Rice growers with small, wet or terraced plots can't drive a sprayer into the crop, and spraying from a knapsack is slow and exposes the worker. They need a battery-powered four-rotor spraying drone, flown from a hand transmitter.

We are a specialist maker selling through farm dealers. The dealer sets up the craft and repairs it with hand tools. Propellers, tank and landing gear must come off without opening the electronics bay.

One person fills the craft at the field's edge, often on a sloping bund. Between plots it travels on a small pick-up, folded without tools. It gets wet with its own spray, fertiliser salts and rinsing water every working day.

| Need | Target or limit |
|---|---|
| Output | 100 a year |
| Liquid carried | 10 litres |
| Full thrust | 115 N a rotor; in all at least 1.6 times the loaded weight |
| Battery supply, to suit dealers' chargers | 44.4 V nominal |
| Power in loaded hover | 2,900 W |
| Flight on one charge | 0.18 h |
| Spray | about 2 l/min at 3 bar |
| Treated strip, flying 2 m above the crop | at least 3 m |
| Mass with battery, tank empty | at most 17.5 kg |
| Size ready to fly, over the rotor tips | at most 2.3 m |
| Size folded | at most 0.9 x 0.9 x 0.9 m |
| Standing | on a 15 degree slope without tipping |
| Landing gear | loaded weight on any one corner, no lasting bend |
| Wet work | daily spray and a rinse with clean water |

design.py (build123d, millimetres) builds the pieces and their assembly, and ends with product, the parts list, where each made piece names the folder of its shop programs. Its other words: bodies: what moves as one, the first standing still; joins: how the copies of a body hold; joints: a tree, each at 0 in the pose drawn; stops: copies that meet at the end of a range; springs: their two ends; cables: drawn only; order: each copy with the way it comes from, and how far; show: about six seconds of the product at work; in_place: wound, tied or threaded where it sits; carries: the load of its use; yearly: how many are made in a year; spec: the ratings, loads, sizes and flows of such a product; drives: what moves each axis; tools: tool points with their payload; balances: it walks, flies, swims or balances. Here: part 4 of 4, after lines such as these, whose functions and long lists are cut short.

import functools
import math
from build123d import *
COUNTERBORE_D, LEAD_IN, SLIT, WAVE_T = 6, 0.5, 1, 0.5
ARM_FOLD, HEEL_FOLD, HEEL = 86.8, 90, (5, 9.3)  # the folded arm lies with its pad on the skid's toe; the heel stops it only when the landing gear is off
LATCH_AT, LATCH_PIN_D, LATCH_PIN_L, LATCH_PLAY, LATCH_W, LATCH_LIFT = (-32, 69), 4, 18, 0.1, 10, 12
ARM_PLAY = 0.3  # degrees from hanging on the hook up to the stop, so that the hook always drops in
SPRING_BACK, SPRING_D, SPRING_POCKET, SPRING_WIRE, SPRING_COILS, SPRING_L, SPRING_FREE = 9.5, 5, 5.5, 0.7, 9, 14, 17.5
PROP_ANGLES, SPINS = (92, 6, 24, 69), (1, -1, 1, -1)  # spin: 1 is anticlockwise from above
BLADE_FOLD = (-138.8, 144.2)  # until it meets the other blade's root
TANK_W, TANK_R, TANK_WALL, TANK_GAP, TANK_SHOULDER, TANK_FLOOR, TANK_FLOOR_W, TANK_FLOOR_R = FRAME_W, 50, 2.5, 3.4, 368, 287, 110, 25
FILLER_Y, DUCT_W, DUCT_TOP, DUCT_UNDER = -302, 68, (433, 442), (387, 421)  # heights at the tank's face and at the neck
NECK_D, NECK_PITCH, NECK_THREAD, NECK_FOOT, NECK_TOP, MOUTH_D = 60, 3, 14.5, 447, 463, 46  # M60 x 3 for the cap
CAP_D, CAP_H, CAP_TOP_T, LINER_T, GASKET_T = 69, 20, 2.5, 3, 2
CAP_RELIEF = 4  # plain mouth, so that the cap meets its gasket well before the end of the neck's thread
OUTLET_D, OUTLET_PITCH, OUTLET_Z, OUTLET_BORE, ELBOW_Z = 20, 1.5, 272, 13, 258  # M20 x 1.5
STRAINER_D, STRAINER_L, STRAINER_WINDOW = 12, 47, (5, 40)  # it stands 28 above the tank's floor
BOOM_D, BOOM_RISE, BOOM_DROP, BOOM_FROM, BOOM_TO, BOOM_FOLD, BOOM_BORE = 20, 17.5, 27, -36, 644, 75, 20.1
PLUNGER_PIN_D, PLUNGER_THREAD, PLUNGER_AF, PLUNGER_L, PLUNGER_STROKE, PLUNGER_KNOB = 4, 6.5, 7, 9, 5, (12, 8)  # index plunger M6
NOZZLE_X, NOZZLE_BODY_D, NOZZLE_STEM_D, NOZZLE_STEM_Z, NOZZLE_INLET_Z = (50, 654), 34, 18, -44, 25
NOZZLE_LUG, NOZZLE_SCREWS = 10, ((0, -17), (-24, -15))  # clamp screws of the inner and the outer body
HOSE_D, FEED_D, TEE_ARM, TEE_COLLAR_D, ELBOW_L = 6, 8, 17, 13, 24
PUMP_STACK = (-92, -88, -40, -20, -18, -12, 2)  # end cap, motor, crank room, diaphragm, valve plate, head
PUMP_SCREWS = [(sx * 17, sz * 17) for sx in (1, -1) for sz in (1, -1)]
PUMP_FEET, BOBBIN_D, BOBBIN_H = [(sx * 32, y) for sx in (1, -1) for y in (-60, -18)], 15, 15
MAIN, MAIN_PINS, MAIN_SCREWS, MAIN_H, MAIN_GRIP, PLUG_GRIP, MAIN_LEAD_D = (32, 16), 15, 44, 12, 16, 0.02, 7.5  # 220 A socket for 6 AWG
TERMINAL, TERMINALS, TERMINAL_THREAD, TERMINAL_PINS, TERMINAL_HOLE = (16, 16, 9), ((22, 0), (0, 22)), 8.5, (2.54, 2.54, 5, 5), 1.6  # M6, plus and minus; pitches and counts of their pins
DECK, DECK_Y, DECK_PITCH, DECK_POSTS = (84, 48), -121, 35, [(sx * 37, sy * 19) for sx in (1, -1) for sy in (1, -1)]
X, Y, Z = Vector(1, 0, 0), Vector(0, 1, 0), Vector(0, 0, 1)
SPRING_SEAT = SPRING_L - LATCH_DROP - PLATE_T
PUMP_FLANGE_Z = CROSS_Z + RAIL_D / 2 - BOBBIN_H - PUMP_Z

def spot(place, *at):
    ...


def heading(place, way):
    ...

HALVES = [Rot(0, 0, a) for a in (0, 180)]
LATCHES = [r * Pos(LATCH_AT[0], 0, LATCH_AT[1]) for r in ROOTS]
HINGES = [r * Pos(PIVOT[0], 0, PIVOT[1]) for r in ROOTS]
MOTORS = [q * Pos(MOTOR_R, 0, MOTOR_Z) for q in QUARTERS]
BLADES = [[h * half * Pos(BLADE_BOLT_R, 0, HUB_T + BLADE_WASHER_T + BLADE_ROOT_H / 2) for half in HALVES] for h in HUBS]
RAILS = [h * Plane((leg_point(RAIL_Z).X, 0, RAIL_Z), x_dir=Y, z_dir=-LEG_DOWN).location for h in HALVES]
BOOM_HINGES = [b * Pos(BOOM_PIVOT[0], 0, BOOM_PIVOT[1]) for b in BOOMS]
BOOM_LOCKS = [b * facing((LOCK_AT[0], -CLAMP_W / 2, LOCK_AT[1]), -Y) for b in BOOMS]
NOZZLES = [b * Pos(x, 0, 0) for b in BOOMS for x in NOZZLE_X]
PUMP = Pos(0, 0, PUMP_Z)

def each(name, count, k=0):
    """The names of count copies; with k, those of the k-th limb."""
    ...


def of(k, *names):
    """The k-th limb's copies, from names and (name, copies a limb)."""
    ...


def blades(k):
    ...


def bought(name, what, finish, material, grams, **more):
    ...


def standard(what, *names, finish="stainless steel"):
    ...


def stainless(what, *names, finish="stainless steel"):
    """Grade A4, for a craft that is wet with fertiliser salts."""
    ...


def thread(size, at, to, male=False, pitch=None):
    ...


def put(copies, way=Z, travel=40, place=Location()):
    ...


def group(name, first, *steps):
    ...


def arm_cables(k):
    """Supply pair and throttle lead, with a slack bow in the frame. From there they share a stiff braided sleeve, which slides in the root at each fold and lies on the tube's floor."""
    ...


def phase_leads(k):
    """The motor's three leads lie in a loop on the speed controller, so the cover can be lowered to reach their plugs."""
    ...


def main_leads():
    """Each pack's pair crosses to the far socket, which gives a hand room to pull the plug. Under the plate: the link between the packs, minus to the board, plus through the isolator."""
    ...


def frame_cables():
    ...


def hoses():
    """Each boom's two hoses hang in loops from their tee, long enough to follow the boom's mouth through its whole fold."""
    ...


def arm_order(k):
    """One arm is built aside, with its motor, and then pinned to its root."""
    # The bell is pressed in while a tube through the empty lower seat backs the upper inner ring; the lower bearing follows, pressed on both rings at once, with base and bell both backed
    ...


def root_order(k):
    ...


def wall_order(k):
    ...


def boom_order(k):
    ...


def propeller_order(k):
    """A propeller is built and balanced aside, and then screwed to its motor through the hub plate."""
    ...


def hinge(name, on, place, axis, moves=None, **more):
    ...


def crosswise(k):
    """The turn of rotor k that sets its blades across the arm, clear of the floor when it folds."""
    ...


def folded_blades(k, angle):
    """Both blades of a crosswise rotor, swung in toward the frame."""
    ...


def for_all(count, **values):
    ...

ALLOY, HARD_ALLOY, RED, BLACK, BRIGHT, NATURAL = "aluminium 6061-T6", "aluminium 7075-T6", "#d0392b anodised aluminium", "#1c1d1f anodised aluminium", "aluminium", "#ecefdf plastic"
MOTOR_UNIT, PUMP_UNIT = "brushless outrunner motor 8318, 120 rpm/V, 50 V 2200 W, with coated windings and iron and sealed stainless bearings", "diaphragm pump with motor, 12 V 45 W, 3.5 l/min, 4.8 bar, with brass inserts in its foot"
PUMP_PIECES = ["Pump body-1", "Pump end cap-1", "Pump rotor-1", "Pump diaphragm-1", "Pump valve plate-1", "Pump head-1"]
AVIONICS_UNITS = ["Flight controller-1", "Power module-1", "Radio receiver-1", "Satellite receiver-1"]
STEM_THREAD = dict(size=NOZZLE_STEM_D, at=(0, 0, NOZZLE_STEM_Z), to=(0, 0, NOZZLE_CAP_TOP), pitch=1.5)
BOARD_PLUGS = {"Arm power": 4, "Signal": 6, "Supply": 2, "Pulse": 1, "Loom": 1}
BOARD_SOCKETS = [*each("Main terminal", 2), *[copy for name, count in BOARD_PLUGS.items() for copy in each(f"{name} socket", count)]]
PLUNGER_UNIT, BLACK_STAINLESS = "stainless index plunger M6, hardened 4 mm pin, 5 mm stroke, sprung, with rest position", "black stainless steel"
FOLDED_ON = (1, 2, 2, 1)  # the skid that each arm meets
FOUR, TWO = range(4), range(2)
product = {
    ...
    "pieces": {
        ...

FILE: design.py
        **bought("Plunger body", PLUNGER_UNIT, "stainless steel", "stainless steel 303", 3, threads=[thread(6, (0, 0, -PLUNGER_THREAD), (0, 0, 0), True)]), **bought("Plunger pin", PLUNGER_UNIT, "stainless steel", "stainless steel 420", 7),
        **bought("Blade CCW", "folding propeller blade 30 x 9, CCW", "#1c1d1f plastic", "carbon composite", 62), **bought("Blade CW", "folding propeller blade 30 x 9, CW", "#1c1d1f plastic", "carbon composite", 62),
        **bought("Pump body", PUMP_UNIT, "black plastic", "PA6-GF30", 190,
                 threads=[*[thread(4, (x, y, PUMP_FLANGE_Z), (x, y, PUMP_FLANGE_Z - 6)) for x, y in PUMP_FEET], *[thread(3, (x, PUMP_STACK[3], z), (x, PUMP_STACK[2], z)) for x, z in PUMP_SCREWS]]),
        **bought("Pump end cap", PUMP_UNIT, "zinc steel", "steel", 18), **bought("Pump rotor", PUMP_UNIT, "copper", "steel", 95), **bought("Pump diaphragm", PUMP_UNIT, "black rubber", "rubber EPDM", 6),
        **bought("Pump valve plate", PUMP_UNIT, "black plastic", "PP", 10), **bought("Pump head", PUMP_UNIT, "black plastic", "PP", 22),
        **bought("Pump mount", "vibration mount 15 x 15, M4 male and female", "black plastic", "steel and rubber", 6, threads=[thread(4, (0, 0, -6), (0, 0, 0), True), thread(4, (0, 0, BOBBIN_H), (0, 0, BOBBIN_H - 8))]),
        **bought("Filler cap", "tank cap M60 x 3 with one-way vent valve", "#3aa0e6 plastic", "HDPE", 24, threads=[thread(NECK_D, (0, 0, CAP_TOP_T - CAP_H + CAP_RELIEF), (0, 0, 0), pitch=NECK_PITCH)]),
        **bought("Cap gasket", "closed-cell polyethylene foam gasket 45 x 59 x 3", "white plastic", "foam", 0.8), **bought("Strainer", "suction strainer 12 x 47, 50 mesh, on a rubber washer", "black rubber", "rubber FKM", 3),
        **bought("Outlet elbow", "push-in elbow 8 mm with M20 x 1.5 union nut", "black plastic", "acetal (POM)", 10, threads=[thread(OUTLET_D, (0, 0, 10), (0, 0, 0), pitch=OUTLET_PITCH)]),
        **bought("Tee", "push-in tee 6 mm", "black plastic", "acetal (POM)", 7),
        **bought("Inner nozzle body", "clamp-on nozzle body for 20 mm boom, with drip valve and brass nut", "black plastic", "PP", 24,
                 threads=[thread(**STEM_THREAD, male=True), thread(3, (*NOZZLE_SCREWS[0], -SLIT / 2), (*NOZZLE_SCREWS[0], -NOZZLE_LUG / 2))]),
        **bought("Outer nozzle body", "clamp-on end nozzle body for 20 mm boom, with drip valve and brass nut", "black plastic", "PP", 28,
                 threads=[thread(**STEM_THREAD, male=True), thread(3, (*NOZZLE_SCREWS[1], -SLIT / 2), (*NOZZLE_SCREWS[1], -NOZZLE_LUG / 2))]),
        **bought("Yellow nozzle cap", "nozzle cap", "#f2cf3a plastic", "acetal (POM)", 11, threads=[thread(**STEM_THREAD)]), **bought("Green nozzle cap", "nozzle cap", "#2fc46e plastic", "acetal (POM)", 11, threads=[thread(**STEM_THREAD)]),
        **bought("Nozzle tip", "flat-fan spray tip 120-015", "#2a6e3c plastic", "acetal (POM)", 2), **bought("Nozzle filter", "tip strainer with gasket, 100 mesh", "black rubber", "rubber FKM", 1),
        **bought("Battery pack", "lithium polymer battery 6S 22.2 V 14 Ah 15C with protection, thermistor and built-in 250 A fuse that breaks 50.4 V", "#2f62b0 plastic", "lithium polymer", 1850),
        **bought("Battery strap", "hook-and-loop strap 20 x 340", "black fabric", "fabric", 8),
        **{name: piece for socket in ("Battery socket", "Isolator socket") for name, piece in bought(socket, "sealed panel socket with two 10 mm pins and brass nuts, 220 A", "black plastic", "PA6", 30,
                                                                                                     threads=[thread(3, (s * MAIN_SCREWS / 2, 0, 0), (s * MAIN_SCREWS / 2, 0, -5)) for s in (1, -1)]).items()},
        **bought("Battery plug", "plug with two 10 mm pins, 220 A", "black plastic", "PA6", 26), **bought("Isolator key", "anti-spark isolator key with two bridged 10 mm pins and pull loop, 220 A", "#d0392b plastic", "PA6", 28),
        **bought("Main terminal", "tinned brass board terminal M6, 250 A", "zinc steel", "brass", 19, threads=[thread(6, (0, 0, TERMINAL[2]), (0, 0, TERMINAL[2] - TERMINAL_THREAD))]),
        **bought("Main lug", "tinned copper tube lug 16 mm2, M6", "zinc steel", "copper", 8),
        **bought("Signal socket", "JST XH two-way board socket 3 A", "white plastic", "brass", 0.2), **bought("Signal plug", "JST XH two-way plug 3 A", "white plastic", "PA6", 0.2),
        **bought("Pulse socket", "JST XH three-way board socket 3 A", "white plastic", "brass", 0.3), **bought("Pulse plug", "JST XH three-way plug 3 A", "white plastic", "PA6", 0.3),
        **bought("Supply socket", "JST VH two-way board socket 10 A", "white plastic", "brass", 0.6), **bought("Supply plug", "JST VH two-way plug 10 A", "white plastic", "PA6", 0.6),
        **bought("Loom socket", "JST GH eight-way board socket 1 A", "white plastic", "brass", 0.3), **bought("Loom plug", "JST GH eight-way latching plug 1 A", "white plastic", "PA6", 0.2),
        **bought("Pump connector", "sealed two-pin cable connector 10 A, IP67", "black plastic", "PA6", 5),
        **bought("Connector tie", "cable tie 3.6 x 140, UV-proof", "black plastic", "PA6", 0.4), **bought("Leg tie", "cable tie 3.6 x 140, UV-proof", "black plastic", "PA6", 0.4),
        **bought("Tee tie", "cable tie 3.6 x 140, UV-proof", "black plastic", "PA6", 0.4), **bought("Lead tie", "cable tie 3.6 x 140, UV-proof", "black plastic", "PA6", 0.4),
        **bought("Arm power socket", "XT60 board socket 60 A", "#f2c21a plastic", "brass", 4), **bought("Arm power plug", "XT60 plug 60 A", "#f2c21a plastic", "PA6", 4),
        **bought("Flight controller", "flight controller 5 V 2 W with gyros, accelerometers, barometer and buzzer", "#e8742a plastic", "ABS", 48), **bought("Power module", "power module 100 V to 5 V 3 A with voltage sensing", "dark grey plastic", "ABS", 26),
        **bought("Radio receiver", "radio receiver 2.4 GHz 5 V", "black plastic", "ABS", 14), **bought("Satellite receiver", "satellite receiver with compass 5 V", "white plastic", "ABS", 32),
        **bought("Tape pad", "double-sided foam tape 24 x 24 x 1", "grey plastic", "foam", 0.4), **bought("Lip tape", "self-adhesive foam tape 11 x 1.5", "black rubber", "foam", 0.3),
        **bought("Deck spacer", "aluminium hexagon spacer M3 x 35, male and female", BLACK, ALLOY, 2.3, threads=[thread(3, (0, 0, -6), (0, 0, 0), True), thread(3, (0, 0, DECK_PITCH), (0, 0, DECK_PITCH - 8))]),
        **bought("Canopy grommet", "rubber canopy grommet 7 x 4 for 1.7 mm panel", "#f23a1c rubber", "rubber EPDM", 0.3), **bought("Vent membrane", "self-adhesive water-repellent vent fleece 82 x 46", "black fabric", "fabric", 1),
        **bought("Grommet", "slit rubber grommet 14 x 7 for 1.5 mm panel", "black rubber", "rubber EPDM", 0.9), **bought("Wall grommet", "slit rubber grommet 14 x 4 for 1.5 mm panel", "black rubber", "rubber EPDM", 1),
        **bought("Cable bush", "rubber cable bush 24 x 19", "black rubber", "rubber EPDM", 1.3),
        **bought("Lead grommet", "oval rubber grommet 16 x 8", "black rubber", "rubber EPDM", 0.6), **bought("Boom bush", "rubber tube-end bush 20 x 15", "black rubber", "rubber EPDM", 0.9),
        **bought("Socket bush", "rubber cable bush 20 x 18", "black rubber", "rubber EPDM", 1.1), **bought("Slot grommet", "oval rubber grommet 30 x 9 for 1 mm wall", "black rubber", "rubber EPDM", 0.4),
        **bought("Latch pin", "hardened clevis pin 4 x 18 with groove", "stainless steel", "stainless steel 420", 2.2), **bought("Boom pivot", "hardened clevis pin 5 x 24 with groove", "stainless steel", "stainless steel 420", 4.3),
        **bought("Catch pin", "hardened dowel pin ISO 8734 6 x 16, grade C1", "stainless steel", "stainless steel 420", 3.5), **bought("Leg washer", "washer DIN 9021 M6", BLACK_STAINLESS, "stainless steel 316", 2.8),
        **bought("Shaft washer", "washer DIN 9021 M5", "stainless steel", "stainless steel 304", 1.5), **bought("Tank washer", "washer DIN 440 M6", BLACK_STAINLESS, "stainless steel 316", 5.5),
        # The bearings come with the motor, sealed and stainless
        **standard("BEARING 6901", "Bearing outer ring", "Bearing inner ring"), **standard("LED 5", "Status lamp", finish="clear"), **standard("STANDOFF M3x10", "Board pillar"), **standard("DIN6799 3.2", "Latch clip", "Boom clip"),
        **stainless("ISO7089 M5", "Hinge washer"), **standard("DIN137 M8", "Blade spring"), **stainless("ISO10511 M3", "Socket nut", "Mount nut", "Deck nut"), **stainless("ISO7040 M5", "Hinge nut"),
        **stainless("ISO7380 M3x6", "Controller screw", "Pump controller screw", "Battery socket screw", "Deck screw"), **stainless("ISO7380 M3x8", "Wall screw", "Cover screw", "Board screw", finish=BLACK_STAINLESS),
        **stainless("ISO7380 M4x8", "Pump screw"), **stainless("ISO7380 M4x10", "Standoff screw", "Lower root screw", "Upper root screw", "Tray screw", finish=BLACK_STAINLESS),
        **stainless("ISO7380 M4x35", "Socket screw"), **stainless("ISO7380 M5x10", "Shaft screw"), **stainless("ISO7380 M5x30", "Blade screw", finish=BLACK_STAINLESS),
        **stainless("ISO4762 M3x10", "Hub screw", "Ring screw", "Sleeve screw", "Nozzle screw", finish=BLACK_STAINLESS), **stainless("ISO4762 M3x16", "Clamp screw"),
        **stainless("ISO4762 M3x30", "Pump head screw"), **stainless("ISO4762 M3x40", "Socket bolt"), **stainless("ISO4762 M3x55", "Mount bolt"), **stainless("ISO4762 M4x16", "Motor screw"),
        **stainless("ISO4762 M6x10", "Terminal screw"), **stainless("ISO4762 M6x40", "Tank bolt", finish=BLACK_STAINLESS), **stainless("ISO4017 M6x20", "Leg bolt", finish=BLACK_STAINLESS),
    },
    "bodies": {
        "frame": ["Bottom plate-1"],
        **{f"latch {k + 1}": of(k, "Latch") for k in FOUR},
        **{f"arm {k + 1}": of(k, "Arm socket", "Hinge pin", "Hinge washer", "Hinge nut", "Catch pin", "Socket bush", "Socket screw", "Socket bolt", "Socket nut", "Arm tube", "Motor mount", ("Sleeve screw", 8), "Mount bolt", "Mount nut",
                              "Mount cover", ("Cover screw", 4), "Fold pad", "Speed controller", ("Controller screw", 2), ("Phase plug", 3), "Motor wedge", "Lead grommet", ("Motor screw", 4),
                              "Motor base", "Motor stator", ("Bearing outer ring", 2)) for k in FOUR},
        **{f"rotor {k + 1}": of(k, "Motor bell", ("Bearing inner ring", 2), "Shaft washer", "Shaft screw", "Hub", ("Hub screw", 4), ("Blade sleeve", 2), ("Blade washer", 4), ("Blade spring", 2), "Hub plate", ("Blade screw", 2)) for k in FOUR},
        **{f"blade {k + 1}{end}": [copy] for k in FOUR for end, copy in zip("ab", blades(k))},
        **{f"boom {k + 1}": of(k, "Boom holder", ("Ring screw", 2), "Boom", "Boom bush", ("Slot grommet", 2), "Inner nozzle body", "Outer nozzle body", ("Nozzle screw", 2), ("Nozzle filter", 2), ("Nozzle tip", 2),
                               "Yellow nozzle cap", "Green nozzle cap") for k in TWO},
        **{f"boom lock {k + 1}": of(k, "Plunger pin") for k in TWO},
        "pump": ["Pump rotor-1"],
    },
    "joins": [
        *[[copy, f"{host}-{k + 1}", "glue"] for k in FOUR for host, screws in (("Motor bell", of(k, "Shaft screw", ("Hub screw", 4))), ("Hub", of(k, ("Blade screw", 2)))) for copy in screws],
        *[[copy, f"Hinge root-{k + 1}", "press"] for k in FOUR for copy in of(k, ("Hinge bush", 2), "Cable bush")],
        *[[*of(k, a, b), how] for k in FOUR for a, b, how in (("Catch pin", "Arm socket", "press"), ("Arm socket", "Arm tube", "clamp"), ("Motor mount", "Arm tube", "clamp"), ("Motor stator", "Motor base", "press"),
                                                              ("Lead grommet", "Motor wedge", "press"), ("Socket bush", "Arm socket", "press"), ("Fold pad", "Mount cover", "glue"))],
        *[[*of(k, f"{name} plug", f"{name} socket"), "press"] for name, count in (*BOARD_PLUGS.items(), ("Battery", 2)) for k in range(count)],  # sprung contacts hold plugs, and a hand pulls them out
        ["Isolator key-1", "Isolator socket-1", "press"], *[[copy, f"Speed controller-{k + 1}", "press"] for k in FOUR for copy in each("Phase plug", 3, k)],
        *[[copy, f"{host}-{k + 1}", "press"] for k in FOUR for name, host in (("Bearing outer ring", "Motor base"), ("Bearing inner ring", "Motor bell")) for copy in each(name, 2, k)],
        *[[*of(k, a, b), how] for k in TWO for a, b, how in (("Boom holder", "Boom", "clamp"), ("Inner nozzle body", "Boom", "clamp"), ("Outer nozzle body", "Boom", "clamp"),
                                                             ("Boom bush", "Boom", "press"), ("Status lamp", "End wall", "glue"))],
        *[[copy, f"Skid-{k + 1}", "weld"] for k in TWO for copy in (*of(k, "Side rail"), *each("Cross tube", 2))],  # TIG, in a jig that holds the four legs at the frame's holes
        *[[copy, f"Skid-{k + 1}", "glue"] for k in TWO for copy in each("Leg plug", 2, k)],  # structural epoxy, cured in the same jig
        *[["Pump plate-1", tube, "weld"] for tube in each("Cross tube", 2)],
        *[[fitting, "Tank-1", "weld"] for fitting in ("Filler neck-1", "Outlet spigot-1")],  # spin welded
        *[[cushion, "Battery tray-1", "glue"] for cushion in ("Battery pad-1", *each("Lip tape", 2))],
        ["Canopy gasket-1", "Top plate-1", "glue"], ["Vent membrane-1", "Canopy-1", "glue"], *[[*of(k, "Canopy grommet", "Canopy post"), "snap"] for k in FOUR],
        *[[pillar, "Bottom plate-1", "press"] for pillar in each("Board pillar", 4)],
        *[[socket, "Distribution board-1", "solder"] for socket in BOARD_SOCKETS],
        *[[pad, other, "glue"] for pad, unit, floor in zip(each("Tape pad", 4), AVIONICS_UNITS, ("Top plate-1", "Deck-1", "Deck-1", "Deck-2")) for other in (unit, floor)],
        *[[strap, held, "tie"] for strap in each("Battery strap", 2) for held in each("Battery pack", 2)],  # shut by hook and loop, through the tray's lugs
        ["Leg tie-1", "Skid-1", "tie"], ["Connector tie-1", "Cross tube-2", "tie"], ["Connector tie-1", "Pump connector-1", "tie"],
        *[[f"Tee tie-{k + 1}", held, "tie"] for k in TWO for held in (f"Side rail-{k + 1}", f"Tee-{k + 2}")],
    ],
    # On the ground each arm hangs on its latch; in flight the thrust lifts it onto its stop. Spin pulls the blades straight.
    # A boom lies on a stop when spraying and when folded, and its index plunger locks it at both.
    "joints": [
        *[hinge(f"latch {k + 1}", "frame", LATCHES[k], -Y, range=[0, LATCH_LIFT]) for k in FOUR],
        *[hinge(f"arm {k + 1}", "frame", HINGES[k], Y, range=[-ARM_PLAY, ARM_FOLD], after={f"latch {k + 1}": LATCH_LIFT, f"rotor {k + 1}": crosswise(k), **folded_blades(k, 75)}, holds_by=of(k, "Latch", "Catch pin")) for k in FOUR],
        *[hinge(f"rotor {k + 1}", f"arm {k + 1}", MOTORS[k], Z * SPINS[k]) for k in FOUR],
        *[hinge(f"blade {k + 1}{end}", f"rotor {k + 1}", BLADES[k][j], Z * SPINS[k], range=BLADE_FOLD, holds_by=[each("Blade washer", 4, k)[j], blades(k)[j]]) for k in FOUR for j, end in enumerate("ab")],
        *[{**hinge(f"boom lock {k + 1}", "frame", BOOM_LOCKS[k], Z, range=[0, PLUNGER_STROKE]), "type": "slide"} for k in TWO],
        *[hinge(f"boom {k + 1}", "frame", BOOM_HINGES[k], -Y, range=[0, BOOM_FOLD], after={f"boom lock {k + 1}": PLUNGER_STROKE}, holds_by=of(k, "Plunger pin", "Boom holder")) for k in TWO],
        hinge("pump", "frame", PUMP * Pos(0, PUMP_STACK[2], 0), Y),
    ],

    "stops": [
        *[{"joint": f"latch {k + 1}", "at": at, "between": [f"Latch-{k + 1}", "Top plate-1"]} for k in FOUR for at in (0, LATCH_LIFT)],
        *[{"joint": f"arm {k + 1}", "at": -ARM_PLAY, "between": of(k, "Arm socket", "Hinge root")} for k in FOUR],
        *[{"joint": f"arm {k + 1}", "at": ARM_FOLD, "between": [f"Fold pad-{k + 1}", f"Skid-{FOLDED_ON[k]}"]} for k in FOUR],
        *[{"joint": f"boom lock {k + 1}", "at": at, "between": of(k, "Plunger pin", "Plunger body")} for k in TWO for at in (0, PLUNGER_STROKE)],
        *[{"joint": f"boom {k + 1}", "at": at, "between": of(k, "Boom holder", "Rail clamp")} for k in TWO for at in (0, BOOM_FOLD)],
        *[{"joint": f"blade {k + 1}{end}", "at": at, "between": blades(k)} for k in FOUR for end in "ab" for at in BLADE_FOLD],
    ],
    "springs": [{"copy": f"Latch spring-{k + 1}", "from": ["frame", spot(LATCHES[k], -SPRING_BACK, 0, SPRING_SEAT - SPRING_L)], "to": [f"latch {k + 1}", spot(LATCHES[k], -SPRING_BACK, 0, SPRING_SEAT)]} for k in FOUR],
    # The rotors are driven directly: 0.08 N m an ampere, 30 A for good and 50 A at the peak. 4300 rpm take 36 V, and 6 V more in windings, packs and leads, so a part-used battery still gives them.
    # The pump's peak is what its controller's 5 A give.
    "drives": [*[{"joint": f"rotor {k + 1}", "by": of(k, "Motor stator", "Motor bell"), "rated": 2.4, "peak": 4, "speed": 25800} for k in FOUR],
               {"joint": "pump", "by": ["Pump body-1", "Pump rotor-1"], "rated": 0.1, "peak": 0.14, "speed": 18000}],
    "tools": [{"on": "Tank-1", "at": [0, 0, TANK_SHOULDER], "payload_kg": 10}],
    "balances": True,
    # Battery rail: two 6S packs in series, 44.4 V (50.4 V full), 65 A in hover, 200 A at the peak, through 220 A plugs and 6 AWG leads to the board's two M6 terminals.
    # The isolator key lies in the plus lead, outside the canopy: it goes in last, and pulled out it cuts every drive. Each pack has a 250 A fuse in its case, which clears only a dead short.
    # Each motor: three plugged phase leads from its 80 A controller, which has a 12 AWG pair from an XT60 behind its own 60 A fuse on the board, and a throttle lead; no brake, no encoder.
    # Pump, 0 to 12 V, 5 A: its speed controller, behind a 3 A fuse, by the lead down the right rear leg with its connector. The flight controller sets the dose by a servo pulse, and is told when the pump runs dry.
    # 5 V, 3 A: the power module, behind a 1 A fuse, which also senses the battery; it feeds the flight controller, and through that the radio and the satellite receiver.
    # The two status lamps burn whenever the rail is live; the flight controller blinks them for armed, no satellites, low battery and empty tank.
    # The loom carries four throttles, the pump's pulse and dry-run signal, the lamps' line and ground, all at 5 V or less. Disarming from the transmitter stops all drives.
    "cables": [*[lead for k in FOUR for lead in (*arm_cables(k), *phase_leads(k))], *main_leads(), *frame_cables(), *hoses()],
    # The lid comes with its three sockets wired. The hatch stays open until every lug and plug is on the board; the tray then shuts it.
    "order": [
        {"put": ["Skid-1"]}, put(each("Cross tube", 2), -X), put("Skid-2", -X),
        *[{"put": [f"Side rail-{k + 1}"], "path": [heading(RAILS[k], -Z * 25), heading(HALVES[k], X * 40)]} for k in TWO], put("Pump plate-1"), put(each("Leg plug", 4), Z, 50),
        group("pump", PUMP_PIECES, put(each("Pump head screw", 4), Y), put(each("Pump mount", 4))), put("@pump", -Z), put(each("Pump screw", 4)),
        group("tank", "Tank-1", put("Filler neck-1"), put("Outlet spigot-1", -Z), put("Cap gasket-1"), put("Filler cap-1")), put("@tank", Z, 260), put(each("Tank pad", 8), Z, 70),
        {"put": ["Strainer-1"], "path": [-Z * (STRAINER_L + 1), Y * 36, -Z * 100]}, {"put": ["Outlet elbow-1"], "path": [-Z * 14, Y * 36, -Z * 100]},
        group("frame", "Bottom plate-1", put(each("Board pillar", 4), -Z), *[step for k in FOUR for step in root_order(k)], put(each("Standoff", 4)), put(each("Standoff screw", 4), -Z),
              put("Pump controller-1", Z, 70), put(each("Pump controller screw", 2), -Z), group("board", "Distribution board-1", put(BOARD_SOCKETS)), put("@board", Z, 70), put(each("Board screw", 4)),
              *[step for k in FOUR for step in wall_order(k)]),
        put("@frame", Z, 70), put(each("Post", 4), Z, 70), put(each("Leg spacer", 4), Z, 70), put(each("Tank sleeve", 4), -Z), put(each("Tank washer", 4), -Z), put(each("Tank bolt", 4), -Z, 60),
        group("lid", "Top plate-1", put([*each("Battery socket", 2), "Isolator socket-1"], -Z), put(each("Battery socket screw", 6)), put(each("Deck spacer", 4)), put(each("Deck nut", 4), -Z),
              {"put": ["Lead tie-1"], "in_place": "tied"}),
        put("@lid"), put(each("Upper root screw", 16)), put(each("Leg washer", 4)), put(each("Leg bolt", 4)), put(each("Canopy post", 4)), put(each("Main lug", 2), Z, 70), put(each("Terminal screw", 2), Z, 70),
        *[step for k in FOUR for step in arm_order(k)], *[step for k in TWO for step in boom_order(k)], put("Tee-1", Y), put("Tee-2", -X), put("Tee-3", X),
        put("Pump connector-1", -Z), {"put": ["Connector tie-1", "Leg tie-1", *each("Tee tie", 2)], "in_place": "tied"},
        put("Tape pad-1"), put(AVIONICS_UNITS[0]), put("Deck-1"), put(each("Deck spacer", 4, 1)), put(["Tape pad-2", "Tape pad-3"]), put(AVIONICS_UNITS[1:3]), put("Deck-2"), put(each("Deck screw", 4)),
        put("Tape pad-4"), put(AVIONICS_UNITS[3]), put([copy for name, count in BOARD_PLUGS.items() for copy in each(f"{name} plug", count)], Z, 70),
        put(each("Grommet", 2), Z, 15), put("Wall grommet-1", X, 15), put("Wall grommet-2", -X, 15), put("Hatch gasket-1"), put("Battery tray-1"), put(each("Tray screw", 4)), put("Canopy gasket-1", Z, 100),
        *[step for k in FOUR for step in propeller_order(k)],
        put("Battery pad-1"), put(each("Lip tape", 2)), put("Battery pack-1"), put("Battery pack-2"), {"put": each("Battery strap", 2), "in_place": "threaded"}, put(each("Battery plug", 2), Z, 15),
        group("canopy", "Canopy-1", put(each("Canopy grommet", 4), -Z, 15), {"put": ["Vent membrane-1"], "path": [Y * 50, -Z * 90]}), put("@canopy", Z, 120), put("Isolator key-1"),
    ],
    "show": [
        {"move": {**{f"rotor {k + 1}": 1800 + crosswise(k) for k in FOUR}, "pump": 2160}, "seconds": 3, "steady": True},
        {"move": {**for_all(4, latch=LATCH_LIFT), **for_all(2, boom_lock=PLUNGER_STROKE), **{name: angle for k in FOUR for name, angle in folded_blades(k, 75).items()}}, "seconds": 0.8},
        {"move": {**for_all(4, arm=ARM_FOLD), **for_all(2, boom=BOOM_FOLD)}, "seconds": 1.4},
        {"move": {**for_all(4, arm=0), **for_all(2, boom=0)}, "seconds": 1.4},
        {"move": {**for_all(4, latch=0), **for_all(2, boom_lock=0), **{name: 0 for k in FOUR for name in folded_blades(k, 0)}}, "seconds": 0.8},
    ],
    "carries": [{"on": ["Tank-1"], "newtons": 100}],
    "spec": {"grams": 14400, "volts": 44.4, "watts": 2900, "run_hours": 0.18, "loads": [{"on": f"Motor base-{k + 1}", "newtons": 115, "way": Z, "at": MOTORS[k].position} for k in FOUR],
             "flows": [{"of": "water", "bar": 0, "in": [0, FILLER_Y, NECK_FOOT], "out": [2 - ELBOW_L, 0, ELBOW_Z], "bore": 2.5},
                       *[{"of": "water", "bar": 3, "in": spot(n, 0, 0, NOZZLE_INLET_Z - 2), "out": spot(n, 0, 0, NOZZLE_STEM_Z - GASKET_T - 9), "bore": 0.8} for n in NOZZLES[:2]]]},
}
